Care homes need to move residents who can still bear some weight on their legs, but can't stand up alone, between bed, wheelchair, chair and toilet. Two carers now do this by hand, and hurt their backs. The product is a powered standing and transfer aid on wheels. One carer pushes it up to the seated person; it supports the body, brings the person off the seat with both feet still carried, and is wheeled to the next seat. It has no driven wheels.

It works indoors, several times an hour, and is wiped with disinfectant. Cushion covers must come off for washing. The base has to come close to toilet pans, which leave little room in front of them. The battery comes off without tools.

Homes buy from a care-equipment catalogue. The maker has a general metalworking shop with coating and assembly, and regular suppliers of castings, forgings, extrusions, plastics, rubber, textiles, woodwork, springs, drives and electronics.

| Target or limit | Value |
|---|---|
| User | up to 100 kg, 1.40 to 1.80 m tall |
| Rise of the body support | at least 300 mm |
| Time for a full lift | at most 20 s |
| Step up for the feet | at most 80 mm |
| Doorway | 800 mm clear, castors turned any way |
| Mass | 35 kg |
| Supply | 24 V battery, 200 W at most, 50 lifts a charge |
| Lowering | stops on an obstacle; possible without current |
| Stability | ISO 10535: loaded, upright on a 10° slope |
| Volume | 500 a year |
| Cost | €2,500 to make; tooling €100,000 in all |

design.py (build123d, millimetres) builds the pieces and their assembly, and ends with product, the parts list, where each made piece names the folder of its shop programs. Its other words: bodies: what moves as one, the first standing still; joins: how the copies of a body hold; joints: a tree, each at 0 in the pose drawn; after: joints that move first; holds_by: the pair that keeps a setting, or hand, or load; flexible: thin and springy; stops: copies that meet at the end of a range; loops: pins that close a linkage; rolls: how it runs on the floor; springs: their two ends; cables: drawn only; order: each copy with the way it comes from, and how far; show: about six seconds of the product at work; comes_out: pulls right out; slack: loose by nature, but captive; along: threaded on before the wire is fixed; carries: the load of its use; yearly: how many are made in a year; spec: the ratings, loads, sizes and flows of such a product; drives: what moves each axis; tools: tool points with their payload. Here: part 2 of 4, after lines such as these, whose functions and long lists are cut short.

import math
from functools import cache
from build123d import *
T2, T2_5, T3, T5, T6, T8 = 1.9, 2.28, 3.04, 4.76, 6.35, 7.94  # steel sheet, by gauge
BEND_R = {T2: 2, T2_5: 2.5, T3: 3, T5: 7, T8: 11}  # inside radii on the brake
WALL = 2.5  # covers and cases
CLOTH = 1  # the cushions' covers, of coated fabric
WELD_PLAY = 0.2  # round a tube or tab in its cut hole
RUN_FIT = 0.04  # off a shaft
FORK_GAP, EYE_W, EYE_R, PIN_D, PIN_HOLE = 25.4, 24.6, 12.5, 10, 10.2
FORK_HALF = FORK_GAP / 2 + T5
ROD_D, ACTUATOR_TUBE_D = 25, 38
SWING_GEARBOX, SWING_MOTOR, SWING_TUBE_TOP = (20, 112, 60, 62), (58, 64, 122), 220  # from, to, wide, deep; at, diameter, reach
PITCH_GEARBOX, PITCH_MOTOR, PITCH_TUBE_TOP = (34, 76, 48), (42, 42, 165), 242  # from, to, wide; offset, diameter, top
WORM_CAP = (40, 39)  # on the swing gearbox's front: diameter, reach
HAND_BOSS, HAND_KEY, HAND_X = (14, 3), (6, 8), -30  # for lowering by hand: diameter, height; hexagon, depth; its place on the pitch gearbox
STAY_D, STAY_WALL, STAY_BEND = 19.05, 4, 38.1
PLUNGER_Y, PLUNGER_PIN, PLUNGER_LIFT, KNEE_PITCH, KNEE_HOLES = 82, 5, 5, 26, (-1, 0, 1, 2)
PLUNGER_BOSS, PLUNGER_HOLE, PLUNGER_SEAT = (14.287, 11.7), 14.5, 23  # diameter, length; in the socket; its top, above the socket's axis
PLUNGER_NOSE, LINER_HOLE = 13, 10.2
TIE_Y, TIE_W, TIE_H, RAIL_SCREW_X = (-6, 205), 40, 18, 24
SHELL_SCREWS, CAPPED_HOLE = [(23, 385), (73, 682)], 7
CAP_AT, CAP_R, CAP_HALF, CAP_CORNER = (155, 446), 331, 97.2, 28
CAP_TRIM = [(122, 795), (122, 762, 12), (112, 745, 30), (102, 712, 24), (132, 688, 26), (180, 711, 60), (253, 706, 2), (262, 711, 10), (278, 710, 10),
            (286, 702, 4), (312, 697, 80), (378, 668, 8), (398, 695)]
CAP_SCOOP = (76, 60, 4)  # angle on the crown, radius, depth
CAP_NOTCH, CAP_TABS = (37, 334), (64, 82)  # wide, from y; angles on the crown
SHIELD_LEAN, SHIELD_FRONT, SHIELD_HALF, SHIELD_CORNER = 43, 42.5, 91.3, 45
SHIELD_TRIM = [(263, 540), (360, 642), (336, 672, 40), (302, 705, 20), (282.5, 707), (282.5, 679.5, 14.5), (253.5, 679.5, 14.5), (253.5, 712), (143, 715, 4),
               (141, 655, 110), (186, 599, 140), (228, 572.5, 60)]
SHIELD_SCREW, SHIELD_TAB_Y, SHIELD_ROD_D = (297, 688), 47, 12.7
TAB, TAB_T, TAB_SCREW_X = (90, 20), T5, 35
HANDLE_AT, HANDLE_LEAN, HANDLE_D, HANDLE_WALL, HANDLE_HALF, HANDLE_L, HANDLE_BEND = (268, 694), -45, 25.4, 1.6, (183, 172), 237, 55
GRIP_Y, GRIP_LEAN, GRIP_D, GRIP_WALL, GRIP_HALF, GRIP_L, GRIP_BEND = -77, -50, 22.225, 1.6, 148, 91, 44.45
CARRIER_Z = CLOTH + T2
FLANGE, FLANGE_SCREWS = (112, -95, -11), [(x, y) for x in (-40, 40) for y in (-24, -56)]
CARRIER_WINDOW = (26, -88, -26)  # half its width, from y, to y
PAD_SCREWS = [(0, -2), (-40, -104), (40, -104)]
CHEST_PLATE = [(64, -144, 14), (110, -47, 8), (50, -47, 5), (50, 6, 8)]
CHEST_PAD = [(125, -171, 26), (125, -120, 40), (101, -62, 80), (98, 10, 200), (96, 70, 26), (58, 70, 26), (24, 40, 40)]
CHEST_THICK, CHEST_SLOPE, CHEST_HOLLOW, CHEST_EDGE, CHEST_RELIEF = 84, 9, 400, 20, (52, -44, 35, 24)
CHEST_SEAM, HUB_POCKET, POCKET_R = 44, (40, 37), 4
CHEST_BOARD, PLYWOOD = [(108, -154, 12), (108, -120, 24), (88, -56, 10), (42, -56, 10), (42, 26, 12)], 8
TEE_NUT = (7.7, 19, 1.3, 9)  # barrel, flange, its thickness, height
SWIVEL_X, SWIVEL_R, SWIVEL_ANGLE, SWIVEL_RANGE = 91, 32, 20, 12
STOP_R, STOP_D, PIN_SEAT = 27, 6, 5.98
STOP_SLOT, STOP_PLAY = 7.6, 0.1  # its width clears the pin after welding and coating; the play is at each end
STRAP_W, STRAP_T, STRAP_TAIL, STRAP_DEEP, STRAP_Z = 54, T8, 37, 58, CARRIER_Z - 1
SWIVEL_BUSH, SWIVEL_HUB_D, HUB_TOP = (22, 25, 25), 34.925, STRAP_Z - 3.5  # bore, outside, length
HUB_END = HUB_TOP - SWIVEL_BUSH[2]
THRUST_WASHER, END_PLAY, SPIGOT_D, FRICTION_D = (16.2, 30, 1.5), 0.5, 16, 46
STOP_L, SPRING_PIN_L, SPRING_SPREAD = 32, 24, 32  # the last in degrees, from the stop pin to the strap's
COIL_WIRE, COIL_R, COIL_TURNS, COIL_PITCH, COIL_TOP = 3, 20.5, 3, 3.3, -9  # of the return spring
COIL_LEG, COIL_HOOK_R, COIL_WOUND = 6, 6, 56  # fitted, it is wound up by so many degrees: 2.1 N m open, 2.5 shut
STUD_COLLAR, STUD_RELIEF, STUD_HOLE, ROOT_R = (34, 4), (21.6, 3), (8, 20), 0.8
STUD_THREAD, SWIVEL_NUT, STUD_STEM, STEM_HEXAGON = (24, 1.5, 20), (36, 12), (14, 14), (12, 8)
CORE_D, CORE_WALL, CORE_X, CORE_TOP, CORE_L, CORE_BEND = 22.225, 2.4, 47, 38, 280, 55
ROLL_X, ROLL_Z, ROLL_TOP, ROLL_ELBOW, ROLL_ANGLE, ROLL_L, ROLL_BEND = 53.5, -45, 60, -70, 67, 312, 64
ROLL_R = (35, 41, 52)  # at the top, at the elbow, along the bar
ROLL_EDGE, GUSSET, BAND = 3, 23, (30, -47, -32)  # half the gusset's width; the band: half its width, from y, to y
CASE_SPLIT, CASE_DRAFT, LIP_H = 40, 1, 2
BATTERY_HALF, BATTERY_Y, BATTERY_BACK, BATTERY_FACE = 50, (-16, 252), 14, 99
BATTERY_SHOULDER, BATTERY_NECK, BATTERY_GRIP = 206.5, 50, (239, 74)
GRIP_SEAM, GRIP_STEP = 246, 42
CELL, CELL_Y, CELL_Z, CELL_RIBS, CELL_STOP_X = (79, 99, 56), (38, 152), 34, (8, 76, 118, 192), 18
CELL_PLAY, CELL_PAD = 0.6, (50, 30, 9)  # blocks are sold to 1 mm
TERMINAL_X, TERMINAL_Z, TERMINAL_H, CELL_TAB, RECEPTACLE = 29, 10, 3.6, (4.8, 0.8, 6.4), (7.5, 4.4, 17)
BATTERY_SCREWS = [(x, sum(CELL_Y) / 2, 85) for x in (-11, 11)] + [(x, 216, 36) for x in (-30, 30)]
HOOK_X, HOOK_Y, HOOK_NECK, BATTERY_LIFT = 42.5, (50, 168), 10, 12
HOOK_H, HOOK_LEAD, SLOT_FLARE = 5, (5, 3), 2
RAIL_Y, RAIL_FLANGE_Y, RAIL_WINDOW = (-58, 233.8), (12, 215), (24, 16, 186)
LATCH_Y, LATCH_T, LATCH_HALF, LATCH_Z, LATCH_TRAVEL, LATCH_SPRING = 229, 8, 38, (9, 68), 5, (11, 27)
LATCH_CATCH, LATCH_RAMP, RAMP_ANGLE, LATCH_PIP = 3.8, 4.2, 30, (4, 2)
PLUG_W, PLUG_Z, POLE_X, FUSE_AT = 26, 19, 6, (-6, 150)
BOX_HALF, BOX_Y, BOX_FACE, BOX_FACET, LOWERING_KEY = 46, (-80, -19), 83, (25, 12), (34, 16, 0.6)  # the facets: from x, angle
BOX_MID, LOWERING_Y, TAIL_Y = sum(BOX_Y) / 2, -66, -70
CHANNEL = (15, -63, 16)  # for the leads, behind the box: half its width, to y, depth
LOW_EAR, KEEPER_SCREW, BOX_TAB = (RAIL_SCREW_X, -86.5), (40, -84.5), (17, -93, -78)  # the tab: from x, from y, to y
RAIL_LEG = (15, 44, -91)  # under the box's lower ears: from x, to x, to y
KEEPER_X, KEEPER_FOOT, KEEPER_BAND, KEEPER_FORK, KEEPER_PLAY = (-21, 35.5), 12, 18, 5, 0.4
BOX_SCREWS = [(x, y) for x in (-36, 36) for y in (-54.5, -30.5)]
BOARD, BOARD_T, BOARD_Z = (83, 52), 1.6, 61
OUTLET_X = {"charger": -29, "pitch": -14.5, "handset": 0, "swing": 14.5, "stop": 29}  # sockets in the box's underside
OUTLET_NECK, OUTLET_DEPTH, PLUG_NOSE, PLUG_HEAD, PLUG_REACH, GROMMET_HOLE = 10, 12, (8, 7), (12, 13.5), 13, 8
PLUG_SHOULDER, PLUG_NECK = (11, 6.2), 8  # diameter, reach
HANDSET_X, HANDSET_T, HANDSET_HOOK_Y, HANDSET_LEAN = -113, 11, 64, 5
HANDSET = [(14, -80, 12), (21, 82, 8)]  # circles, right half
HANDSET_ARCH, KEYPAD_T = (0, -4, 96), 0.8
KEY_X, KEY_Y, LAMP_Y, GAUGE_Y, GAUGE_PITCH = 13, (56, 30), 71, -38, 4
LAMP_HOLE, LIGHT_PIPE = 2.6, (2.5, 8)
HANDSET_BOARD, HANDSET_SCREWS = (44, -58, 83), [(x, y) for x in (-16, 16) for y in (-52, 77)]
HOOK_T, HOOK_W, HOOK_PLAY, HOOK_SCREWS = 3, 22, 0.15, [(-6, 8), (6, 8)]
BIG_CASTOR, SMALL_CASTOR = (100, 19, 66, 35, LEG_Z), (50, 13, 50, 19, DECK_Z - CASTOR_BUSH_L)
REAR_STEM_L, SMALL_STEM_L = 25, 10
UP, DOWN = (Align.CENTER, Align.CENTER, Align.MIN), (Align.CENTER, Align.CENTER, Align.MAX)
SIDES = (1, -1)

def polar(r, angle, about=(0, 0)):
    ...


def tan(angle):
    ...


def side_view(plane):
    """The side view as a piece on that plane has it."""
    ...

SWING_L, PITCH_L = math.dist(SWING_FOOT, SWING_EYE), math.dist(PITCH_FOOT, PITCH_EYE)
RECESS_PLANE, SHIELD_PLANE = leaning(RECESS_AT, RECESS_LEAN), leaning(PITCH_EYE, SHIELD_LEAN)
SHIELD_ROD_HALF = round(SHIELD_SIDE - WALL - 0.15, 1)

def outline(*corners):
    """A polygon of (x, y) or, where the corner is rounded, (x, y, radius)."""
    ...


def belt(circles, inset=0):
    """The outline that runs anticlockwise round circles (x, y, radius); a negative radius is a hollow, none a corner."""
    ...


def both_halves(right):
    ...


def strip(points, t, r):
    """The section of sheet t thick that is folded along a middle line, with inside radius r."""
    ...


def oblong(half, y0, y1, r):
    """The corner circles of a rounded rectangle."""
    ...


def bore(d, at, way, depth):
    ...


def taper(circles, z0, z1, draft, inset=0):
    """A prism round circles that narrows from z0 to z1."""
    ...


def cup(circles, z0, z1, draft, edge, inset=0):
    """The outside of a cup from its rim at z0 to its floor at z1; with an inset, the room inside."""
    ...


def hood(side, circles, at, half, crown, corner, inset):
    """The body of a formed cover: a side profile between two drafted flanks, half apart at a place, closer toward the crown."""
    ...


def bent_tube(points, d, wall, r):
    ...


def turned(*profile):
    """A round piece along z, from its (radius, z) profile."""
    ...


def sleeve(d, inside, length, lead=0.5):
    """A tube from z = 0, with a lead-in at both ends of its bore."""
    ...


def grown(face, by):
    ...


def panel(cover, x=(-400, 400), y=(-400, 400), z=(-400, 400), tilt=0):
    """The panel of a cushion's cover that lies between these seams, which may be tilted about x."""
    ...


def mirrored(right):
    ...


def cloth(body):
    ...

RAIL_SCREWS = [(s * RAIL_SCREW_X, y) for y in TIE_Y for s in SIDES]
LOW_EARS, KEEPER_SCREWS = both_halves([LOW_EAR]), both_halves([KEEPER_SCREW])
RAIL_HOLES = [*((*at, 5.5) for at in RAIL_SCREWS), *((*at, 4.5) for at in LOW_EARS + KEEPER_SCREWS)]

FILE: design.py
HANDLE_POINTS = [(x, y, 0) for x, y in both_halves([(FORK_HALF, 0), (HANDLE_HALF[0], 0), (HANDLE_HALF[1], HANDLE_L)])]
GRIP_POINTS = [(x, y, 0) for x, y in both_halves([(GRIP_HALF, GRIP_L), (GRIP_HALF, 0)])]


def make_handle():
    return bent_tube(HANDLE_POINTS, HANDLE_D, HANDLE_WALL, HANDLE_BEND)


def make_grip():
    return bent_tube(GRIP_POINTS, GRIP_D, GRIP_WALL, GRIP_BEND)


def make_cover_tab():
    """Welded across the cheeks, and tapped for a cover"""
    with BuildPart() as tab:
        extrude(belt(oblong(TAB[0] / 2, -TAB[1] / 2, TAB[1] / 2, 4)), TAB_T)
        with GridLocations(TAB_SCREW_X, 0, 3, 1):
            Hole(2)
    return tab.part


SHIELD_ROD_DEPTH = 16


def make_shield_rod():
    """Welded through the cheeks; takes the shield at both ends"""
    half = [(SHIELD_ROD_D / 2, SHIELD_ROD_HALF), (2.5, SHIELD_ROD_HALF), (2.5, SHIELD_ROD_HALF - SHIELD_ROD_DEPTH),
            (0, SHIELD_ROD_HALF - SHIELD_ROD_DEPTH - 1.5)]
    return turned(*half, *((x, -z) for x, z in reversed(half)))


@cache
def shield_body(inset):
    r = SHIELD_CORNER + 3
    profile = [(-28, r - SHIELD_FRONT, r), (140, r - SHIELD_FRONT, r), (200, 165, 0), (-88, 165, 0)]
    return hood(Plane.YZ, profile, (0, -SHIELD_FRONT), SHIELD_HALF, -90, SHIELD_CORNER, inset)


def make_shield():
    side = side_view(SHIELD_PLANE)
    with BuildPart() as shield:
        add(shield_body(0))
        extrude(side * outline(*SHIELD_TRIM), 110, both=True, mode=Mode.INTERSECT)
        add(shield_body(WALL), mode=Mode.SUBTRACT)
        add(bore(CAPPED_HOLE, side.from_local_coords((*SHIELD_SCREW, -110)), (1, 0, 0), 220), mode=Mode.SUBTRACT)
        add(bore(4.5, (0, SHIELD_TAB_Y, 0), (0, 0, -1), 50), mode=Mode.SUBTRACT)
    return shield.part


@cache
def cap_body(inset):
    r = CAP_CORNER + 4
    ends = [(*polar(CAP_R - r, angle, CAP_AT), r) for angle in (41, 100)]
    profile = [ends[0], (*CAP_AT, CAP_R), ends[1], (55, 590, 0), (425, 590, 0)]
    angle, radius, deep = CAP_SCOOP
    reach, along = CAP_CORNER + radius - deep, Vector(0, *polar(1, angle - 90))
    with BuildPart() as body:
        add(hood(Plane.YZ, profile, (0, 750), CAP_HALF, 90, CAP_CORNER, inset))
        for s in SIDES:
            x, r = polar(reach, 40, (CAP_HALF - CAP_CORNER, CAP_R - CAP_CORNER))
            add(bore(2 * (radius + inset), Vector(s * x, *polar(r, angle, CAP_AT)) - along * 120, along, 240), mode=Mode.SUBTRACT)
    return body.part


CAP_SCREW_WAY = (0, *polar(1, CAP_TABS[0]))
CAP_SCREWS = [(s * TAB_SCREW_X, *polar(CAP_R, CAP_TABS[0], CAP_AT)) for s in SIDES]


CAP_CUT = [*CAP_TRIM, (CAP_TRIM[-1][0], CAP_TRIM[0][1])]


def cap_notch():
    return belt(oblong(CAP_NOTCH[0] / 2, CAP_NOTCH[1], 450, 10))


def make_cap():
    with BuildPart() as cap:
        add(cap_body(0))
        extrude(Plane.YZ * outline(*CAP_CUT), 110, both=True, mode=Mode.INTERSECT)
        add(cap_body(WALL), mode=Mode.SUBTRACT)
        extrude(cap_notch(), 800, mode=Mode.SUBTRACT)
        add([bore(4.5, Vector(at) + CAP_SCREW_WAY, -Vector(CAP_SCREW_WAY), 6) for at in CAP_SCREWS], mode=Mode.SUBTRACT)
    return cap.part


# Body support

STOP_ANGLE = 180 - SWIVEL_RANGE / 2  # on the open right strap
STOP_AT = polar(STOP_R, STOP_ANGLE + SWIVEL_ANGLE, (SWIVEL_X, 0))
SPRING_PIN_HOLES = [polar(STOP_R, s * (STOP_ANGLE - SPRING_SPREAD)) for s in SIDES]  # one serves on the right, the other on the left


def make_carrier():
    with BuildPart() as carrier:
        extrude(belt(both_halves([(45, -101, 14), (130, -112, -66), (SWIVEL_X, 0, SWIVEL_R), (0, 158, -149)])), T6)
        for places, d in ((both_halves([(SWIVEL_X, 0)]), STUD_THREAD[0] + 0.4), (both_halves([STOP_AT]), PIN_SEAT), (FLANGE_SCREWS, 6), (PAD_SCREWS, 6.6)):
            with Locations(*places):
                Hole(d / 2)
        extrude(belt(oblong(*CARRIER_WINDOW, 10)), T6, mode=Mode.SUBTRACT)
    return carrier.part


def make_chest_plate():
    with BuildPart() as plate:
        extrude(outline(*both_halves(CHEST_PLATE)), T2)
        for places, d in ((PAD_SCREWS, 6.6), (FLANGE_SCREWS, 8), ([(0, -62)], 50)):
            with Locations(*places):
                Hole(d / 2)
    return plate.part


def chest_board_blank():
    with BuildPart() as board:
        extrude(outline(*both_halves(CHEST_BOARD)), -PLYWOOD)
    return board.part


def make_chest_board():
    """Inside the chest pad; its tee nuts take the pad's screws"""
    with BuildPart() as board:
        add(chest_board_blank())
        with Locations(*PAD_SCREWS):
            Hole(TEE_NUT[0] / 2)
    return board.part


def chest_insert():
    """The board with its capped tee nuts, as the mould holds it."""
    with BuildPart() as insert:
        add(chest_board_blank())
        add([bore(TEE_NUT[1] + 1, (*at, -PLYWOOD), (0, 0, -1), 4) for at in PAD_SCREWS])
    return insert.part


def strap_reliefs(inset):
    x, low, top, _ = CHEST_RELIEF
    return [Pos(s * (x + 50), 0) * belt(oblong(50, low, top, 8), -inset) for s in SIDES]


def dent(plan, floor, top, inset):
    """The room that a rounded pocket takes out of a cushion."""
    with BuildPart() as room:
        extrude(Plane.XY.offset(floor - inset) * plan, top - floor + inset)
        fillet(room.faces().sort_by(Axis.Z)[0].edges(), POCKET_R + inset)
    return room.part


def hub_pockets(inset):
    d, deep = HUB_POCKET
    return [dent(Pos(s * (SWIVEL_X + d / 2), 0) * belt([(-d / 2, 0, d / 2), (d / 2, 0, d / 2)], -inset), -deep, -inset, inset) for s in SIDES]


@cache
def chest_pad_body(inset):
    back = CLOTH - inset
    with BuildPart() as pad:
        extrude(Plane.XY.offset(back) * grown(outline(*both_halves(CHEST_PAD)), -inset), -140)
        with Locations(Pos(0, 0, -CHEST_THICK) * Rot(-CHEST_SLOPE, 0, 0) * Pos(0, 0, -CHEST_HOLLOW) * Rot(90, 0, 0)):
            Cylinder(CHEST_HOLLOW + inset, 500, rotation=(0, 0, -90), mode=Mode.SUBTRACT)
        fillet(pad.faces().sort_by(Axis.Z)[0].edges(), CHEST_EDGE - inset)
        fillet(pad.faces().sort_by(Axis.Z)[-1].edges(), CHEST_EDGE / 2 - inset)
        # Room for the straps, their springs and their hubs
        add([dent(relief, -CHEST_RELIEF[3], back, inset) for relief in strap_reliefs(inset)], mode=Mode.SUBTRACT)
        add(hub_pockets(inset), mode=Mode.SUBTRACT)
    return pad.part


def make_chest_pad():
    with BuildPart() as pad:
        add(chest_pad_body(CLOTH))
        add(chest_insert(), mode=Mode.SUBTRACT)
    return pad.part


def make_chest_cover_face():
    return panel(cloth(chest_pad_body), z=(-400, -CHEST_SEAM))


def make_chest_cover_border():
    return panel(cloth(chest_pad_body), z=(-CHEST_SEAM, 0))


def make_chest_cover_back():
    """Clamped between the plate and the board, it ties the whole cover to the screws."""
    with BuildPart() as back:
        with BuildSketch():
            add(grown(outline(*both_halves(CHEST_PAD)), -CHEST_EDGE / 3))
            add(strap_reliefs(0), mode=Mode.SUBTRACT)
            with Locations(*PAD_SCREWS):
                Circle(4, mode=Mode.SUBTRACT)
        extrude(amount=CLOTH)
    return back.part


def strap_blank():
    web = CORE_X + (CORE_D + STRAP_T) / 2
    with BuildPart() as strap:
        fold = [(-STRAP_TAIL, STRAP_Z - STRAP_T / 2), (web, STRAP_Z - STRAP_T / 2), (web, -STRAP_DEEP)]
        extrude(Plane.XZ * strip(fold, STRAP_T, BEND_R[STRAP_T]), STRAP_W / 2, both=True)
        fillet(strap.edges().filter_by(Axis.Z).group_by(Axis.X)[0], 22)
    return strap.part


def make_strap():
    inset = math.degrees(((STOP_SLOT - STOP_D) / 2 - STOP_PLAY) / STOP_R)
    with BuildPart() as strap:
        add(strap_blank())
        with BuildSketch(Plane.XY.offset(STRAP_Z)):
            Circle((SWIVEL_HUB_D + WELD_PLAY) / 2)
            SlotArc(Edge.make_circle(STOP_R, start_angle=STOP_ANGLE + inset, end_angle=STOP_ANGLE + SWIVEL_RANGE - inset), STOP_SLOT)
            with Locations(*SPRING_PIN_HOLES):
                Circle(PIN_SEAT / 2)
        extrude(amount=-STRAP_T, mode=Mode.SUBTRACT)
    return strap.part


def make_swivel_hub():
    """Welded into the strap; its length takes the tilt of the user's weight"""
    return sleeve(SWIVEL_HUB_D, *SWIVEL_BUSH[1:])


COIL_H = COIL_TURNS * COIL_PITCH
COIL_TIPS = [(COIL_R + 2 * COIL_HOOK_R, 0, z) for z in (-COIL_H, 0)]


def make_return_spring():
    """A torsion spring round the hub, hooked on the stop pin and the strap's pin. The user's weight draws the roll in; unloaded, it opens again"""
    with BuildPart() as spring:
        for s, (tip, _, z) in zip((-1, 1), COIL_TIPS):
            with BuildLine(Plane.XY.offset(z)) as leg:
                Line((COIL_R, 0), (COIL_R, s * COIL_LEG))
                ThreePointArc((COIL_R, s * COIL_LEG), (COIL_R + COIL_HOOK_R, s * (COIL_LEG + COIL_HOOK_R)), (tip, s * COIL_LEG))
                Line((tip, s * COIL_LEG), (tip, 0))
            with BuildSketch(Plane((COIL_R, 0, z), z_dir=(0, s, 0))):
                Circle(COIL_WIRE / 2)
            sweep(path=leg.wire())
        with Locations((0, 0, -COIL_H / 2)):  # the coils are drawn as a ring
            Cylinder(COIL_R + COIL_WIRE / 2 + 0.05, COIL_H + COIL_WIRE + 0.1)
        Cylinder(COIL_R - COIL_WIRE / 2 - 0.05, 4 * COIL_H, mode=Mode.SUBTRACT)
    return spring.part


JOURNAL_D, JOURNAL_END, SPIGOT_END = SWIVEL_BUSH[0] - RUN_FIT, CARRIER_Z - HUB_END - 0.5, CARRIER_Z - HUB_END + THRUST_WASHER[2] + END_PLAY
STEM_END = STUD_THREAD[2] + STUD_STEM[1]


def make_swivel_stud():
    """Its collar is drawn against the carrier by the nut, while a spanner holds the hexagon on its stem."""
    (thread, _, end), (collar, high), (neck, wide), (hole, deep), stem = STUD_THREAD, STUD_COLLAR, STUD_RELIEF, STUD_HOLE, STUD_STEM[0]
    r, spigot, (flats, long) = JOURNAL_D / 2, SPIGOT_D / 2, STEM_HEXAGON
    with BuildPart() as stud:
        add(turned((0, deep + 2.4 - SPIGOT_END), (hole / 2, deep - SPIGOT_END), (hole / 2, -SPIGOT_END), (spigot - 0.2, -SPIGOT_END),
                   (spigot, 0.2 - SPIGOT_END), (spigot, -JOURNAL_END), (r - 0.8, -JOURNAL_END), (r, 0.8 - JOURNAL_END), (r, -high, ROOT_R),
                   (collar / 2, -high), (collar / 2, 0), (neck / 2, 0), (neck / 2, wide), (thread / 2, wide), (thread / 2, end - 1),
                   (thread / 2 - 1, end), (stem / 2, end), (stem / 2, STEM_END - 1), (stem / 2 - 1, STEM_END), (0, STEM_END)))
        with BuildSketch(Plane.XY.offset(STEM_END)):
            Circle(stem)
            RegularPolygon(flats / 2, 6, major_radius=False, mode=Mode.SUBTRACT)
        extrude(amount=-long, mode=Mode.SUBTRACT)
    return stud.part


def elbow(top, length):
    """The middle line of a core or roll, in the plane x = 0."""
    return [(0, top, ROLL_Z), (0, ROLL_ELBOW, ROLL_Z), (0, *polar(length, 180 + ROLL_ANGLE, (ROLL_ELBOW, ROLL_Z)))]


CORE_POINTS = elbow(CORE_TOP, CORE_L)


def make_core():
    """The tube that carries the user inside an underarm roll"""
    return bent_tube(CORE_POINTS, CORE_D, CORE_WALL, CORE_BEND)


def roll_insert(strap):
    """Strap, core with its ends taped over, and the weld between them, as the mould holds them."""
    with BuildPart() as insert:
        with BuildLine() as path:
            FilletPolyline(*((CORE_X, y, z) for _, y, z in CORE_POINTS), radius=CORE_BEND)
        with BuildSketch(Plane((CORE_X, CORE_TOP, ROLL_Z), z_dir=(0, -1, 0))):
            Circle(CORE_D / 2 + 0.02)
        sweep(path=path.wire())
        add(strap)
        with Locations((CORE_X + CORE_D / 2, 0, ROLL_Z)):
            Box(CORE_D / 2, STRAP_W, CORE_D - 4, align=(Align.MAX, Align.CENTER, Align.CENTER))
    return insert.part


@cache
def roll_path():
    with BuildLine() as line:
        FilletPolyline(*((ROLL_X, y, z) for _, y, z in elbow(ROLL_TOP - CLOTH, ROLL_L - CLOTH)), radius=ROLL_BEND)
    return line.wire()


@cache
def roll_body(inset):
    top, knee, bar = (r - inset for r in ROLL_R)
    path, upright = roll_path(), ROLL_TOP - CLOTH - ROLL_ELBOW - ROLL_BEND * tan(ROLL_ANGLE / 2)
    bend, end = ROLL_BEND * math.radians(ROLL_ANGLE), max(inset, 0)
    ring = lambda s, r: Face(Wire.make_circle(r, Plane(path @ (s / path.length), x_dir=(1, 0, 0), z_dir=path % (s / path.length))))
    swell = lambda f: knee + (bar - knee) * math.sin(f * math.pi / 2)
    with BuildPart() as roll:
        loft([ring(end, top), ring(upright, knee)], ruled=True)
        loft([ring(upright + bend * k / 6, swell(k / 6)) for k in range(7)])
        loft([ring(upright + bend, bar), ring(path.length - end, bar)], ruled=True)
        fillet(roll.faces().filter_by(GeomType.PLANE).edges(), ROLL_EDGE - inset)
    return roll.part


@cache
def make_right_roll():
    with BuildPart() as roll:
        add(roll_body(CLOTH))
        add(roll_insert(strap_blank()), mode=Mode.SUBTRACT)
    return roll.part


def make_left_roll():
    return mirrored(make_right_roll())


# A roll's cover: two sides and a gusset with a seam down its middle, sewn inside out and pulled on from the tip.
# Two flaps meet on that line and shut it above the strap, the band below, by hook and loop.
GUSSET_X, STRAP_GAP = (ROLL_X - GUSSET, ROLL_X + GUSSET), STRAP_W / 2 + 1
RIGHT_HALF, LEFT_HALF = (ROLL_X, GUSSET_X[1]), (GUSSET_X[0], ROLL_X)
GUSSET_TILT = -37  # its ends lie under the strap and under the top disc


def make_roll_right_side():
    return panel(cloth(roll_body), x=(GUSSET_X[1], 400))


def make_roll_left_side():
    return panel(cloth(roll_body), x=(-400, GUSSET_X[0]))


def gusset_half(x):
    under_strap = Rot(-GUSSET_TILT, 0, 0) * Pos(0, -STRAP_GAP, ROLL_Z + math.sqrt(ROLL_R[1] ** 2 - GUSSET ** 2) - CLOTH)
    return panel(cloth(roll_body), x=x, z=(-500, under_strap.position.Z), y=(-500, 500), tilt=GUSSET_TILT)


def make_roll_gusset():
    return gusset_half(RIGHT_HALF)


def make_roll_left_gusset():
    return gusset_half(LEFT_HALF)


def flap_half(x):
    return panel(cloth(roll_body), x=x, y=(STRAP_GAP, 400), z=(ROLL_Z, 400))


def make_roll_flap():
    return flap_half(RIGHT_HALF)


def make_roll_left_flap():
    return flap_half(LEFT_HALF)


def over_roll(inset):
    return roll_body(inset - CLOTH)


def make_roll_band():
    half, *y = BAND
    return panel(cloth(over_roll), x=(ROLL_X - half, ROLL_X + half), y=y, z=(ROLL_Z, 400))


def roll_disc(r):
    """Stitched over the turned-in ends of the panels."""
    with BuildPart() as disc:
        Cylinder(r - ROLL_EDGE, CLOTH, align=UP)
    return disc.part


def make_roll_top_disc():
    return roll_disc(ROLL_R[0])


def make_roll_tip_disc():
    return roll_disc(ROLL_R[2])


# Battery, control box and handset


def lip(circles, z, inner, outer, high):
    """The step by which two halves of a case locate each other"""
    with BuildPart() as ring:
        with BuildSketch(Plane.XY.offset(z)):
            add(belt(circles, outer))
            add(belt(circles, inner), mode=Mode.SUBTRACT)
        extrude(amount=high)
    return ring.part


def post(x, y, d, top, root):
    """A drafted pillar, boss or pin, d across at its top."""
    return Solid.make_cone(d / 2, d / 2 + abs(top - root) * tan(0.6), abs(top - root), Plane((x, y, top), z_dir=(0, 0, root - top)))


def rib(x0, x1, y, top, root):
    return Pos((x0 + x1) / 2, y) * taper(oblong(abs(x1 - x0) / 2, -0.9, 0.9, 0.4), root, top, 0.6)


def fin(x, y0, y1, top, root):
    return Pos(x, 0) * taper(oblong(0.9, y0, y1, 0.4), root, top, 0.6)


def plug_notch(y):
    """The seat of the plug or socket in a case wall"""
    return Pos(0, y) * Solid.extrude(Plane.XZ.offset(-8) * outline(*both_halves([(PLUG_W / 2, PLUG_Z), (PLUG_W / 2 + 0.5, CASE_SPLIT + 6)])), (0, -16, 0))


BATTERY_RIM, BOX_RIM = oblong(BATTERY_HALF, *BATTERY_Y, 7), oblong(BOX_HALF, *BOX_Y, 10)
HOOK_SLOTS = [(s * (HOOK_X - T2 / 2), y - (HOOK_NECK + BATTERY_LIFT) / 2) for s in SIDES for y in HOOK_Y]
HANDSET_RIM = both_halves([*HANDSET, HANDSET_ARCH])


def battery_base_outside():
    return cup(BATTERY_RIM, CASE_SPLIT, BATTERY_BACK, CASE_DRAFT, 4)


def battery_screw_wells():
    return [post(x, y, 6.2, z - WALL, BATTERY_BACK - 1) for x, y, z in BATTERY_SCREWS]


def slot_mouths():
    """Flared to the sides and downward, to lead the rail's hooks in"""
    half, long = T2 / 2 + 0.4, (HOOK_NECK + BATTERY_LIFT) / 2
    levels = ((BATTERY_BACK, SLOT_FLARE), (BATTERY_BACK + SLOT_FLARE, 0))
    mouth = Solid.make_loft([(Plane.XY.offset(z) * outline(*both_halves([(half + flare, -long - flare), (half + flare, long)]))).outer_wire()
                             for z, flare in levels], ruled=True)
    return [Pos(*at) * mouth for at in HOOK_SLOTS]


def make_battery_base():
    floor = BATTERY_BACK + 1
    with BuildPart() as base:
        add(battery_base_outside())
        add(cup(BATTERY_RIM, CASE_SPLIT, BATTERY_BACK, CASE_DRAFT, 4, WALL), mode=Mode.SUBTRACT)
        add(lip(BATTERY_RIM, CASE_SPLIT, WALL, 1.35, LIP_H))
        for y in CELL_RIBS:  # cradles for the blocks
            add([rib(s * 28, s * (CELL[0] / 2 + 2), y, CELL_Z, floor) for s in SIDES])
            add([rib(s * (CELL[0] / 2 + CELL_PLAY), s * (BATTERY_HALF - 1.8), y + 0.1, CASE_SPLIT, floor) for s in SIDES])
        (low, gap_from), (gap_to, high) = ((y - CELL[1] / 2 - CELL_PLAY, y + CELL[1] / 2 + CELL_PLAY) for y in CELL_Y)
        stops = [(CELL_STOP_X, BATTERY_Y[0] + 1.8, low), (BATTERY_SCREWS[1][0], gap_from, gap_to), (CELL_STOP_X, high, high + 8)]
        add([fin(s * x, y0, y1, CASE_SPLIT, floor) for x, y0, y1 in stops for s in SIDES])
        add([post(x, y, 9.4, z, floor) for x, y, z in BATTERY_SCREWS])
        add(battery_screw_wells(), mode=Mode.SUBTRACT)
        add([bore(3.2, (x, y, z), (0, 0, -1), 4) for x, y, z in BATTERY_SCREWS], mode=Mode.SUBTRACT)
        with BuildSketch(Plane.XY.offset(BATTERY_BACK)):
            with Locations(*HOOK_SLOTS):
                Rectangle(T2 + 0.8, HOOK_NECK + BATTERY_LIFT)
            with Locations((0, LATCH_Y)):
                Rectangle(20.5, LATCH_T + 0.4)
        extrude(amount=WALL, mode=Mode.SUBTRACT)
        add([*slot_mouths(), plug_notch(BATTERY_Y[0])], mode=Mode.SUBTRACT)
    return base.part

@cache
def battery_cover_body(inset):
    grip_y, grip_z = BATTERY_GRIP
    side = [(-40, 0, 0), (280, 0, 0), (280, grip_z - 4, 4), (grip_y + 4.5, grip_z - 4, 4), (grip_y - 2, BATTERY_NECK + 2, -2),
            (BATTERY_SHOULDER + 5, BATTERY_NECK + 3, -3), (BATTERY_SHOULDER - 4, BATTERY_FACE - 4, 4), (-40, BATTERY_FACE - 4, 4)]
    section = both_halves([(60, 0, 0), (55, 56, 4), (BATTERY_HALF - 15, BATTERY_FACE - 6, 6.5)])
    with BuildPart() as body:
        add(taper(BATTERY_RIM, CASE_SPLIT, BATTERY_FACE + 1, CASE_DRAFT, inset))
        extrude(Plane.YZ * belt(side, inset), 60, both=True, mode=Mode.INTERSECT)
        extrude(Plane.XZ * belt(section, inset), 300, both=True, mode=Mode.INTERSECT)
        for s in SIDES:  # the grip's top is narrower than the case
            step = belt(oblong(20, GRIP_SEAM, GRIP_SEAM + 40, 0.5), -inset)
            extrude(Pos(s * (GRIP_STEP + 20), 0, BATTERY_NECK - inset) * step, BATTERY_FACE, taper=-CASE_DRAFT, mode=Mode.SUBTRACT)
    return body.part


@cache
def battery_cover_outside():
    with BuildPart() as seam:  # round the grip
        with Locations((0, GRIP_SEAM - 0.4, BATTERY_NECK)):
            Box(2 * BATTERY_HALF, 0.8, BATTERY_FACE, align=UP)
        add(battery_cover_body(0.5), mode=Mode.SUBTRACT)
    with BuildPart() as body:
        add(battery_cover_body(0))
        add(seam.part, mode=Mode.SUBTRACT)
    return body.part


def make_battery_cover():
    with BuildPart() as cover:
        add(battery_cover_outside())
        add(battery_cover_body(WALL), mode=Mode.SUBTRACT)
        add(lip(BATTERY_RIM, CASE_SPLIT, WALL + 1, 1.2, LIP_H + 0.2), mode=Mode.SUBTRACT)
        for x, y, z in BATTERY_SCREWS:
            roof = (BATTERY_FACE if y < BATTERY_SHOULDER else BATTERY_NECK) - WALL
            add(post(x, y, 6.2, z, roof + 1))
            add(post(x, y, 2.1, roof, z), mode=Mode.SUBTRACT)
        with Locations((0, LATCH_Y, BATTERY_NECK - WALL / 2)):
            Box(2 * LATCH_HALF + 0.6, LATCH_T + 0.5, WALL + 1, mode=Mode.SUBTRACT)
    return cover.part


LATCH_PLAN = both_halves([(10, LATCH_Z[0]), (10, BATTERY_BACK + WALL), (LATCH_HALF + 4, BATTERY_BACK + WALL),
                          (LATCH_HALF + 4, BATTERY_NECK - WALL - LATCH_TRAVEL), (LATCH_HALF, BATTERY_NECK - WALL - LATCH_TRAVEL), (LATCH_HALF, LATCH_Z[1])])


def latch_outside():
    """Lies with the battery's x and z in its x and y; its top is at z = 0."""
    with BuildPart() as body:
        add(Solid.extrude_taper(Plane.XY.offset(-LATCH_T) * outline(*LATCH_PLAN), (0, 0, LATCH_T), 0.6))
        extrude(Plane.YZ * outline((0, -LATCH_T - 1), (LATCH_Z[1], -LATCH_T - 1), (LATCH_Z[1] - 0.2, 0, 4.5), (0, 0)), 50, both=True, mode=Mode.INTERSECT)
    return body.part


def make_latch():
    """Pulled toward the grip's edge, it draws its tongue from under the rail's lip; going on, its ramp does so."""
    d, seat = LATCH_SPRING
    pockets = [oblong(LATCH_HALF - 2, BATTERY_NECK + 3, LATCH_Z[1] - 2.6, 1), oblong(8, LATCH_Z[0] + LATCH_RAMP + 2, seat - 2, 1)]
    with BuildPart() as latch:
        add(latch_outside())
        add([taper(p, -LATCH_T, -2.4, 1) for p in pockets], mode=Mode.SUBTRACT)
        for s in SIDES:
            add(Pos(s * (LATCH_HALF + 10) / 2, 0) * taper(oblong((LATCH_HALF - 14) / 2, BATTERY_BACK + WALL + 2, BATTERY_NECK + 1, 1), -LATCH_T, -2.4, 1),
                mode=Mode.SUBTRACT)
            add(Pos(s * (d / 2 + 6), 0) * taper(oblong(3.5, seat, BATTERY_NECK + 1, 0.5), -LATCH_T, -2.4, 1), mode=Mode.SUBTRACT)
        add(taper(oblong(d / 2 + 0.3, seat, BATTERY_NECK, 0.5), -LATCH_T, 0.1, 0.6), mode=Mode.SUBTRACT)
        add(taper(oblong(LATCH_PIP[0] / 2, seat - 1, seat + LATCH_PIP[1], 0.5), 0, -LATCH_T, 0.6))  # locates the spring
        ramp = outline((LATCH_Z[0], -LATCH_T), (LATCH_Z[0] + LATCH_RAMP, -LATCH_T), (LATCH_Z[0], LATCH_RAMP / tan(RAMP_ANGLE) - LATCH_T))
        extrude(Plane.YZ * ramp, LATCH_HALF, both=True, mode=Mode.SUBTRACT)
    return latch.part


LATCH_SPRING_L, LATCH_SPRING_WIRE, LATCH_SPRING_FREE = BATTERY_NECK - WALL - LATCH_SPRING[1] - 0.1, 0.8, 28


def make_latch_spring():
    """The coil is drawn as a sleeve of its fitted length"""
    with BuildPart() as spring:
        Cylinder(LATCH_SPRING[0] / 2, LATCH_SPRING_L, align=UP)
        Hole(LATCH_SPRING[0] / 2 - LATCH_SPRING_WIRE)
    return spring.part


def make_battery_rail():
    """Its hooks carry the battery, its lip takes the latch"""
    y0, y1 = RAIL_FLANGE_Y
    bend, edge, throat = BEND_R[T2], BATTERY_BACK - 0.2, BATTERY_BACK + WALL + 0.3
    flat = HOOK_X - T2 - bend - 0.5
    with BuildPart() as rail:
        extrude(Plane.XZ.offset(-y1) * strip(both_halves([(HOOK_X - T2 / 2, edge), (HOOK_X - T2 / 2, T2 / 2)]), T2, bend), y1 - y0)
        extrude(belt(oblong(flat, RAIL_Y[0], RAIL_Y[1] - bend - 1, 4)), T2)
        fold = [(RAIL_Y[1] - 8, T2 / 2), (RAIL_Y[1] + T2 / 2, T2 / 2), (RAIL_Y[1] + T2 / 2, LATCH_Z[0] + LATCH_CATCH)]
        extrude(Plane.YZ * strip(fold, T2, bend), 15, both=True)
        for s in SIDES:
            for y in HOOK_Y:
                tip, top = y + HOOK_NECK, throat + HOOK_H
                hook = outline((y - HOOK_NECK, edge), (y, edge), (y, throat), (tip - HOOK_LEAD[0], throat), (tip, throat + HOOK_LEAD[1]), (tip, top, 1.5),
                               (y - HOOK_NECK, top, 3))
                extrude(Plane.YZ.offset(s * (HOOK_X - T2 / 2)) * hook, T2 / 2, both=True)
        inner, outer, end = RAIL_LEG
        extrude(outline(*both_halves([(inner, RAIL_Y[0], 6), (inner, end, 3), (outer, end, 3), (outer, BOX_Y[0] + 4, 3), (flat, RAIL_Y[0] + 6)])), T2)
        add([bore(d, (x, y, 0), (0, 0, 1), T2) for x, y, d in RAIL_HOLES], mode=Mode.SUBTRACT)
        extrude(belt(oblong(*RAIL_WINDOW, 12)), T2, mode=Mode.SUBTRACT)
    return rail.part


KEEPER_Y = BOX_Y[0] - PLUG_HEAD[1] - KEEPER_PLAY


def make_plug_keeper():
    """Shuts the four plugs in, and leaves the charger's free. Its fork lies on the shoulder of the handset's plug, and takes a pull on that lead"""
    t, bend, (left, right) = T2_5, BEND_R[T2_5], KEEPER_X
    middle, toe, fork = KEEPER_Y - t / 2, BOX_Y[0] - 0.3, CASE_SPLIT + PLUG_SHOULDER[1] + 0.2
    low, high, half = T2 + t + bend + 0.5, fork - bend - 0.5, right + KEEPER_FOOT
    plate = [(-half, low), (half, low), (half, KEEPER_BAND, 3), (right, high, 3), (left, high, 3), (left, KEEPER_BAND, 4), (-half, KEEPER_BAND, 3)]
    foot, prong = [(middle, low), (middle, T2 + t / 2), (toe, T2 + t / 2)], [(middle, high), (middle, fork + t / 2), (toe - 2.5, fork + t / 2)]
    with BuildPart() as keeper:
        extrude(Plane.XZ.offset(-KEEPER_Y) * outline(*plate), t)
        for s in SIDES:
            extrude(Plane.YZ.offset(s * (right + KEEPER_FOOT / 2)) * strip(foot, t, bend), KEEPER_FOOT / 2, both=True)
            extrude(Plane.YZ.offset(s * (PLUG_NECK + 0.2 + KEEPER_FORK) / 2) * strip(prong, t, bend), KEEPER_FORK / 2, both=True)
        add([bore(4.5, (*at, T2), (0, 0, 1), t) for at in KEEPER_SCREWS], mode=Mode.SUBTRACT)
    return keeper.part


def outlets(places, y, z):
    """Holes in the seam of a case's bottom wall."""
    return [bore(d, (x, y - 1, z), (0, 1, 0), 6) for x, d in places]


CODED_OUTLETS = ("pitch", "handset", "swing", "stop")


def box_outlets():
    """The seats of the sockets: square for the coded ones, round for the charger's"""
    square = Solid.extrude(Plane.XZ.offset(1 - BOX_Y[0]) * outline(*both_halves([(OUTLET_NECK / 2, -OUTLET_NECK / 2), (OUTLET_NECK / 2, OUTLET_NECK / 2)])),
                           (0, 6, 0))
    return [*(Pos(OUTLET_X[name], 0, CASE_SPLIT) * square for name in CODED_OUTLETS), *outlets([(OUTLET_X["charger"], 8)], BOX_Y[0], CASE_SPLIT)]


def box_channel(inset):
    half, y, deep = CHANNEL
    return taper(oblong(half, BOX_Y[0] - 20, y, 4), T2 - 1, deep + inset, CASE_DRAFT, -inset)


def box_ear_blocks():
    spans = (BOX_Y[1] - 2.3, TIE_Y[0] + 9), (LOW_EAR[1] - 6.5, BOX_Y[0] + 2.3)
    return [Pos(s * RAIL_SCREW_X, 0) * taper(oblong(7.5, *span, 1), CASE_SPLIT, T2, CASE_DRAFT) for span in spans for s in SIDES]


def over_ears():
    seat = T2 + WALL
    rooms = [outline((wall + root, seat), (far, seat), (far, CASE_SPLIT), (wall + top, CASE_SPLIT))
             for wall, root, top, far in ((BOX_Y[1], 0.7, 0.05, 10), (BOX_Y[0], -0.35, -0.02, -100))]
    return [Solid.extrude(Plane.YZ.offset(-50) * room, (100, 0, 0)) for room in rooms]


def box_base_outside():
    with BuildPart() as body:
        add(box_ear_blocks())  # an ear near each corner is screwed through the rail to the arm
        add(over_ears(), mode=Mode.SUBTRACT)
        add(cup(BOX_RIM, CASE_SPLIT, T2, CASE_DRAFT, 3))
        add(box_channel(0), mode=Mode.SUBTRACT)
    return body.part


def box_screw_wells():
    return [post(x, y, 6.2, BOARD_Z - WALL, T2 - 1) for x, y in BOX_SCREWS]


def make_box_base():
    with BuildPart() as room:
        add(cup(BOX_RIM, CASE_SPLIT, T2, CASE_DRAFT, 3, WALL))
        add(box_channel(WALL), mode=Mode.SUBTRACT)
    with BuildPart() as base:
        add(box_base_outside())
        add(room.part, mode=Mode.SUBTRACT)
        add(lip(BOX_RIM, CASE_SPLIT, WALL, 1.35, LIP_H))
        add([post(x, y, 9, BOARD_Z, T2 + 1) for x, y in BOX_SCREWS])
        add(box_screw_wells(), mode=Mode.SUBTRACT)
        add([bore(3.2, (x, y, BOARD_Z), (0, 0, -1), 4) for x, y in BOX_SCREWS], mode=Mode.SUBTRACT)
        add([bore(d, (x, y, T2), (0, 0, 1), WALL) for x, y, d in RAIL_HOLES if (x, y) in RAIL_SCREWS[:2] + LOW_EARS], mode=Mode.SUBTRACT)
        add([bore(3, (x, CHANNEL[1] - 5, CHANNEL[2]), (0, 0, 1), WALL) for x in (-7, 0, 7)], mode=Mode.SUBTRACT)  # let the buzzer out
        add([plug_notch(BOX_Y[1]), *box_outlets()], mode=Mode.SUBTRACT)
        with Locations((0, BOX_Y[0], CASE_SPLIT)):
            Box(2 * BOX_HALF - 20, 8, 4, align=UP, mode=Mode.SUBTRACT)
    return base.part


@cache
def box_cover_body(inset):
    x, angle = BOX_FACET
    section = both_halves([(BOX_HALF + 10, 0, 0), (BOX_HALF + 10, BOX_FACE - 4 - (BOX_HALF + 10 - x) * tan(angle), 4), (x - 2, BOX_FACE - 20, 20)])
    with BuildPart() as body:
        add(cup(BOX_RIM, CASE_SPLIT, BOX_FACE + 1, CASE_DRAFT, 5, inset))
        extrude(Plane.XZ * belt(section, inset), 100, both=True, mode=Mode.INTERSECT)
    return body.part


def lowering_key_plan(play=0):
    wide, high, _ = LOWERING_KEY
    return belt(oblong(wide / 2, -high / 2, high / 2, 1), -play)


def box_cover_outside():
    with BuildPart() as body:
        add(box_cover_body(0))
        extrude(Pos(0, LOWERING_Y, BOX_FACE) * lowering_key_plan(0.4), -LOWERING_KEY[2], mode=Mode.SUBTRACT)
    return body.part


def make_box_cover():
    seat = BOARD_Z + BOARD_T
    with BuildPart() as cover:
        add(box_cover_outside())
        add(box_cover_body(WALL), mode=Mode.SUBTRACT)
        add(lip(BOX_RIM, CASE_SPLIT, WALL + 1, 1.2, LIP_H + 0.2), mode=Mode.SUBTRACT)
        with BuildPart():
            add([post(x, y, 6.2, seat, BOX_FACE) for x, y in BOX_SCREWS])
            add(box_cover_body(WALL / 2), mode=Mode.INTERSECT)
        add([post(x, y, 2.1, seat + 10, seat) for x, y in BOX_SCREWS], mode=Mode.SUBTRACT)
        add(box_outlets(), mode=Mode.SUBTRACT)
        with Locations((0, TAIL_Y, BOX_FACE)):  # for the key's tail
            Box(7, 2, 2 * WALL + 1, mode=Mode.SUBTRACT)
    return cover.part


def make_control_board():
    """Drives both actuators, reads the handset and passes the charge"""
    with BuildPart() as board:
        extrude(belt(oblong(BOARD[0] / 2, -BOARD[1] / 2, BOARD[1] / 2, 6)), BOARD_T)
        with Locations(*((x, BOX_MID - y) for x, y in BOX_SCREWS)):
            Hole(1.6)
    return board.part


KEYS = [(s * KEY_X, y) for y in KEY_Y for s in SIDES]
LAMPS = [(0, LAMP_Y), *((k * GAUGE_PITCH, GAUGE_Y) for k in (-1, 0, 1))]
KEYPAD_RIM = both_halves([(13.5, -79, 8.5), (20, 71, 4), (0, -22, 99)])
HANDSET_FOOT = HANDSET[0][1] - HANDSET[0][2]
HANDSET_SEAT, SWITCH_H = 0.2, 5


def handset_front_outside():
    with BuildPart() as body:
        add(cup(HANDSET_RIM, 0, HANDSET_T, CASE_DRAFT, 3.2))
        extrude(Plane.XY.offset(HANDSET_T) * belt(KEYPAD_RIM), -KEYPAD_T, mode=Mode.SUBTRACT)
    return body.part


def make_handset_front():
    seat, roof = HANDSET_SEAT + BOARD_T, HANDSET_T - WALL
    with BuildPart() as front:
        add(handset_front_outside())
        add(cup(HANDSET_RIM, 0, HANDSET_T, CASE_DRAFT, 3.2, WALL), mode=Mode.SUBTRACT)
        add(lip(HANDSET_RIM, 0, WALL + 1, 1.2, LIP_H + 0.2), mode=Mode.SUBTRACT)
        add([post(x, y, 5, seat, roof + 0.5) for x, y in HANDSET_SCREWS])
        add([bore(1.7, (x, y, seat), (0, 0, 1), roof - seat) for x, y in HANDSET_SCREWS], mode=Mode.SUBTRACT)
        add([bore(d, (*at, roof - 1), (0, 0, 1), 5) for places, d in ((KEYS, 12), (LAMPS, LAMP_HOLE)) for at in places], mode=Mode.SUBTRACT)
        add(outlets([(0, GROMMET_HOLE)], HANDSET_FOOT, 0), mode=Mode.SUBTRACT)
    return front.part


def handset_screw_holes():
    wells = [post(x, y, 4.8, HANDSET_SEAT - 2, -HANDSET_T - 1) for x, y in HANDSET_SCREWS]
    return wells + [bore(1.7, (x, y, -HANDSET_T), (0, 0, 1), 7.5) for x, y in HOOK_SCREWS]


def make_handset_back():
    floor = 1 - HANDSET_T
    with BuildPart() as back:
        add(cup(HANDSET_RIM, 0, -HANDSET_T, CASE_DRAFT, 6))
        add(cup(HANDSET_RIM, 0, -HANDSET_T, CASE_DRAFT, 6, WALL), mode=Mode.SUBTRACT)
        add(lip(HANDSET_RIM, 0, WALL, 1.35, LIP_H))
        add([post(x, y, 7.6, HANDSET_SEAT, floor + 0.5) for x, y in HANDSET_SCREWS] + [post(x, y, 5, -2, floor) for x, y in HOOK_SCREWS])
        add(rib(-18, 18, sum(KEY_Y) / 2, HANDSET_SEAT, floor))  # backs the board under the keys
        add(handset_screw_holes(), mode=Mode.SUBTRACT)
        add([bore(2.5, (x, y, HANDSET_SEAT), (0, 0, -1), 3) for x, y in HANDSET_SCREWS], mode=Mode.SUBTRACT)
        add(outlets([(0, GROMMET_HOLE)], HANDSET_FOOT, 0), mode=Mode.SUBTRACT)
        with Locations((0, HANDSET_FOOT, 0)):
            Box(16, 8, 4, align=UP, mode=Mode.SUBTRACT)
    return back.part


def make_keypad():
    plunger = HANDSET_T - KEYPAD_T - HANDSET_SEAT - BOARD_T - SWITCH_H - 0.45
    with BuildPart() as pad:
        extrude(belt(KEYPAD_RIM, 0.15), KEYPAD_T + 0.2)
        with BuildSketch():
            with Locations(*KEYS[:2]):
                RectangleRounded(20, 25, 3)
            with Locations(*KEYS[2:]):
                Circle(9)
        extrude(amount=KEYPAD_T + 1.2)
        with BuildSketch(Plane.XY.offset(KEYPAD_T + 1.2)):
            with Locations(*KEYS[:2]):
                Circle(8)
            with Locations(*KEYS[2:]):
                Circle(7.5)
        extrude(amount=-0.4, mode=Mode.SUBTRACT)
        add([post(x, y, 4, -plunger, 0) for x, y in KEYS])
        add([bore(LAMP_HOLE, (*at, 0), (0, 0, 1), 3) for at in LAMPS], mode=Mode.SUBTRACT)
    return pad.part


def make_handset_board():
    """Carries the keys and lamps"""
    with BuildPart() as board:
        extrude(belt(oblong(HANDSET_BOARD[0] / 2, *HANDSET_BOARD[1:], 4)), BOARD_T)
        with Locations(*HANDSET_SCREWS):
            Hole(1.25)
    return board.part


def hook_blank():
    """Lies with the handset's y and z in its x and y."""
    r = HANDLE_D / 2 + HOOK_PLAY
    near, far, top = -HANDSET_T - HOOK_T / 2, -HANDSET_T - HOOK_T * 1.5 - 2 * r, HANDSET_HOOK_Y + r + HOOK_T / 2
    fold = [(HOOK_SCREWS[0][1] - 7, near), (top, near), (top, far), (HANDSET_HOOK_Y - 14, far), (HANDSET_HOOK_Y - 32, far - 4)]
    with BuildPart() as hook:
        extrude(strip(fold, HOOK_T, r), HOOK_W / 2, both=True)
    return hook.part


def make_handset_hook():
    with BuildPart() as hook:
        add(hook_blank())
        add([bore(2.5, (y, -HANDSET_T, x), (0, -1, 0), HOOK_T) for x, y in HOOK_SCREWS], mode=Mode.SUBTRACT)
    return hook.part


# Bought units


def eye(y, toward, neck):
    with BuildPart() as lug:
        extrude(Plane.YZ * belt([(y, 0, EYE_R), (y + toward * neck, -toward * EYE_R, 0), (y + toward * neck, toward * EYE_R, 0)]), EYE_W / 2, both=True)
    return lug.part


def guide_tube(start, top):
    with BuildPart() as tube:
        add([bore(ACTUATOR_TUBE_D, (0, start, 0), (0, 1, 0), top - start), bore(ACTUATOR_TUBE_D + 3, (0, top, 0), (0, -1, 0), 7)])
    return tube.part


def hand_lowering(face):
    """The boss on a gearbox's face, and its socket: a hexagon key there turns the screw, and draws the rod in without current."""
    (d, high), (flats, deep) = HAND_BOSS, HAND_KEY
    socket = Solid.extrude(face.offset(high) * RegularPolygon(flats / 2, 6, major_radius=False, mode=Mode.PRIVATE).face(), -face.z_dir * deep)
    return Solid.make_cylinder(d / 2, high, face), socket


def make_swing_case():
    """The motor lies square to the tube, and turns the screw through a worm."""
    low, high, wide, deep = SWING_GEARBOX
    at, d, reach = SWING_MOTOR
    boss, socket = hand_lowering(Plane((-wide / 2, at, -deep / 4), z_dir=(-1, 0, 0)))
    with BuildPart() as case:
        extrude(Plane.YZ * outline((low, -deep / 2 - 2, 6), (high, -deep / 2 + 4, 8), (high, deep / 2, 8), (low, deep / 2, 6)), wide / 2, both=True)
        with BuildPart() as motor:
            add([bore(d, (0, at, 0), (0, 0, 1), reach), bore(WORM_CAP[0], (0, at, 0), (0, 0, -1), WORM_CAP[1])])
            fillet(motor.edges().sort_by(Axis.Z)[-1], 6)
            fillet(motor.edges().sort_by(Axis.Z)[0], 3)
        add([eye(0, 1, low), guide_tube(high, SWING_TUBE_TOP), boss])
        add([bore(PIN_HOLE, (-20, 0, 0), (1, 0, 0), 40), bore(ROD_D + 0.3, (0, low + 45, 0), (0, 1, 0), SWING_L), socket], mode=Mode.SUBTRACT)
    return case.part


def make_pitch_case():
    """The motor lies beside the tube"""
    low, high, wide = PITCH_GEARBOX
    aside, d, top = PITCH_MOTOR
    boss, socket = hand_lowering(Plane((HAND_X, low + HAND_BOSS[0], -wide / 2), z_dir=(0, 0, -1)))
    with BuildPart() as case:
        extrude(Plane.XZ.offset(-high) * belt([(0, 0, wide / 2), (-aside, 0, wide / 2)]), high - low)
        fillet(case.edges().group_by(Axis.Y)[0] + case.edges().group_by(Axis.Y)[-1], 3)
        with BuildPart() as motor:
            add(bore(d, (-aside, high, 0), (0, 1, 0), top - high))
            fillet(motor.edges().sort_by(Axis.Y)[-1], 4)
        add([eye(0, 1, low), guide_tube(high, PITCH_TUBE_TOP), boss])
        add([bore(PIN_HOLE, (-20, 0, 0), (1, 0, 0), 40), bore(ROD_D + 0.3, (0, low + 15, 0), (0, 1, 0), PITCH_L), socket], mode=Mode.SUBTRACT)
    return case.part


def push_rod(start, length):
    with BuildPart() as rod:
        add(bore(ROD_D, (0, start, 0), (0, 1, 0), length + EYE_R - start))
        extrude(Plane.YZ * belt([(length, 0, EYE_R + 0.1), (start, 0, EYE_R + 5)]), EYE_W / 2 + 1, both=True, mode=Mode.INTERSECT)
        for s in SIDES:  # flats of the eye
            with Locations((s * (EYE_W / 2 + 5), length, 0)):
                Box(10, 50, 30, mode=Mode.SUBTRACT)
        add(bore(PIN_HOLE, (-20, length, 0), (1, 0, 0), 40), mode=Mode.SUBTRACT)
    return rod.part


def make_swing_rod():
    return push_rod(SWING_GEARBOX[0] + 45, SWING_L)


def make_pitch_rod():
    return push_rod(PITCH_GEARBOX[0] + 15, PITCH_L)


def castor_axle(castor):
    d, _, _, trail, high = castor
    return 0, -trail, d / 2 - high


def castor_stem(castor, thread, length, collar):
    with BuildPart() as stem:
        Cylinder(thread / 2, length, align=UP)
        Cylinder(thread, collar, align=DOWN)
        Cylinder(castor[0] / 20 + 1, castor[0] * 0.4, align=DOWN)
    return stem.part


def castor_body(castor, collar):
    d, wheel, wide, _, _ = castor
    axle, half = Vector(castor_axle(castor)), wide / 2 - wheel - 0.5
    with BuildPart() as body:
        add(bore(d * 0.96, axle - (half, 0, 0), (1, 0, 0), 2 * half))
        with Locations((0, 0, -collar - 0.2)):
            Cylinder(half - 0.1, d * 0.6, align=DOWN)
        Cylinder(d / 20 + 1.1, d * 0.4 + 0.2, align=DOWN, mode=Mode.SUBTRACT)
        add(bore(d * 0.1 + 0.2, axle - (wide, 0, 0), (1, 0, 0), 2 * wide), mode=Mode.SUBTRACT)
    return body.part


def castor_wheels(castor):
    """Both wheel discs on their axle, along z."""
    d, wheel, wide, _, _ = castor
    half = [(d * 0.05, wide / 2 - wheel), (d * 0.44, wide / 2 - wheel), (d * 0.44, wide / 2 - 0.5, 1.5), (0, wide / 2)]
    return turned(*half, *((r, -z, *rest) for r, z, *rest in reversed(half)))


def castor_tyre(castor):
    d, wheel = castor[:2]
    return turned((d * 0.44, 1 - wheel / 2), (d / 2, 1 - wheel / 2, 1.5), (d / 2, wheel / 2 - 1, d * 0.04), (d * 0.44, wheel / 2 - 1))


def make_rear_castor_stem():
    return castor_stem(BIG_CASTOR, 12, REAR_STEM_L, 6)


def make_rear_castor_body():
    return castor_body(BIG_CASTOR, 6)


def make_rear_castor_wheels():
    return castor_wheels(BIG_CASTOR)


def make_rear_castor_tyre():
    return castor_tyre(BIG_CASTOR)


def make_rear_castor_pedal():
    d, wheel, wide, _, _ = BIG_CASTOR
    axle = castor_axle(BIG_CASTOR)[1:]
    top, knee = polar(d / 2 + 4, 118, axle), polar(d / 2 + 4, 143, axle)
    with BuildPart() as pedal:
        extrude(Plane.YZ * strip([top, knee, (knee[0] - 28, knee[1] + 1)], 4, 5), 24, both=True)
        extrude(Plane.XY.offset(-100) * outline(*both_halves([(0, knee[0] - 31, 34), (23.5, knee[0] - 20, 5), (23.5, 0)])), 100, mode=Mode.INTERSECT)
        for k in range(4):
            add(bore(2, (-17, knee[0] - 7 - 4 * k, knee[1] + 2.1), (1, 0, 0), 34))
        extrude(Plane.YZ * outline(top, knee, polar(d * 0.45, 143, axle), polar(d * 0.45, 118, axle)), wide / 2 - wheel - 3, both=True)
        add(make_rear_castor_body(), mode=Mode.SUBTRACT)
    return pedal.part


def make_small_castor_stem():
    return castor_stem(SMALL_CASTOR, 8, SMALL_STEM_L, 2)


def make_small_castor_body():
    return castor_body(SMALL_CASTOR, 2)


def make_small_castor_wheels():
    return castor_wheels(SMALL_CASTOR)


def make_small_castor_tyre():
    return castor_tyre(SMALL_CASTOR)


def make_plunger_body():
    r = PLUNGER_PIN / 2 + 0.05
    return turned((r, -PLUNGER_NOSE), (5, -PLUNGER_NOSE), (5, 0), (6, 0), (6, 4), (r, 4))


def make_plunger_pin():
    r, tip = PLUNGER_PIN / 2, STAY_D / 2 + 1 - PLUNGER_LIFT - PLUNGER_SEAT  # pulled, it stands 1 clear of the stay
    with BuildPart() as pin:
        add(turned((0, tip), (r - 0.5, tip), (r, tip + 0.5), (r, 4), (5.5, 4), (5.5, 13), (0, 13)))
        with Locations(Pos(0, 0, 9) * Rot(-20, 0, 0) * Pos(0, 12, 0)):
            Torus(12, 0.9)
    return pin.part


TERMINALS = [(s * TERMINAL_X, CELL[1] / 2 + TERMINAL_H, TERMINAL_Z) for s in SIDES]  # minus, plus


def make_battery_block():
    """Its tabs lie flat over the lid, and point to the nearer edge."""
    wide, t, long = CELL_TAB
    with BuildPart() as block:
        Box(*CELL, align=UP)
        fillet(block.edges().filter_by(Axis.Y), 3)
        with Locations(*TERMINALS):
            Box(wide, t, long, align=DOWN)
            with Locations((0, t / 2, 0)):
                Box(wide, TERMINAL_H + t / 2, t, align=(Align.CENTER, Align.MAX, Align.MIN))
    return block.part


def make_receptacle():
    wide, t, long = CELL_TAB
    with BuildPart() as receptacle:
        Box(*RECEPTACLE, align=DOWN)
        fillet(receptacle.edges().filter_by(Axis.Z), 1.5)
        Box(wide + 0.2, t - 0.06, long + 0.5, align=DOWN, mode=Mode.SUBTRACT)
    return receptacle.part


def make_cell_pad():
    """Drawn free; block and cover squeeze it by 2.5"""
    with BuildPart() as pad:
        Box(*CELL_PAD)
    return pad.part


def make_fuse_holder():
    with BuildPart() as holder:
        Box(30, 24, 12, align=UP)
        fillet(holder.edges().filter_by(Axis.Z), 3)
    return holder.part


def connector(inside):
    """Sits in a notch of a case's wall, whose outside is y = 0."""
    high = CASE_SPLIT - PLUG_Z
    with BuildPart() as body:
        with Locations((0, 1.45, PLUG_Z + high / 2)):
            Box(PLUG_W, 3.1, high)
        with Locations((0, -0.7, PLUG_Z + high / 2 - 0.5), (0, 3.6, PLUG_Z + high / 2 - 0.5)):
            Box(PLUG_W + 5, 1.2, high + 1)
        with Locations((0, 4 + inside / 2, PLUG_Z + 6)):
            Box(20, inside, 10)
    return body.part


def make_battery_plug():
    with BuildPart() as plug:
        add(connector(8))
        add([bore(4, (s * POLE_X, 0, PLUG_Z + 6), (0, -1, 0), 11) for s in SIDES])
    return plug.part


def make_battery_socket():
    with BuildPart() as socket:
        add(connector(9))
        add([bore(4.1, (s * POLE_X, -2, PLUG_Z + 6), (0, 1, 0), 11) for s in SIDES], mode=Mode.SUBTRACT)
    return socket.part


def make_stop_button():
    return turned((0, 2.6), (8.5, 2.6), (8.5, 1.5), (9.5, 1.5), (9.5, 2.4), (11, 2.4), (12.5, 1), (12.5, 0), (11, 0), (11, -16), (9, -16), (9, -30), (0, -30))


def make_button_nut():
    return hexagon(24.5, 22, 3)


def make_charging_socket():
    """A 5.5 x 2.1 barrel socket with a groove for the case's seam; it faces the recess's ledge, and takes an angled plug."""
    return turned((2.8, 2), (5.5, 2), (5.5, 0), (4, 0), (4, -WALL - 0.2), (5.5, -WALL - 0.2), (5.5, -12), (0, -12), (0, 0), (1, 0), (1, -8), (2.8, -8))


def make_cord_guard():
    ribs = [p for k in range(5) for p in ((5.2 - k * 0.35, 8 + 3.4 * k), (4 - k * 0.2, 8 + 3.4 * k), (4 - k * 0.2, 9 + 3.4 * k), (5 - k * 0.35, 9 + 3.4 * k))]
    groove = GROMMET_HOLE / 2
    return turned((2.5, -5), (5.5, -5), (5.5, -WALL - 0.1), (groove, -WALL - 0.1), (groove, 0), (5.5, 0), *ribs, (3.3, 26), (2.5, 26))


def make_lead_socket():
    """Its square neck lies in the case's seam"""
    (nose, deep), flange = PLUG_NOSE, OUTLET_NECK / 2 + 1.5
    with BuildPart() as socket:
        add(turned((0, 2), (flange, 2), (flange, 0), (nose / 2, 0), (nose / 2, -WALL - 0.2), (flange, -WALL - 0.2), (flange, -OUTLET_DEPTH),
                   (0, -OUTLET_DEPTH)))
        Box(OUTLET_NECK, OUTLET_NECK, WALL + 0.2, align=DOWN)
        add(bore(nose, (0, 0, 2), (0, 0, -1), deep + 2.5), mode=Mode.SUBTRACT)
    return socket.part


PLUG_AXIS = PLUG_HEAD[1] - PLUG_SHOULDER[0] / 2 - 0.2
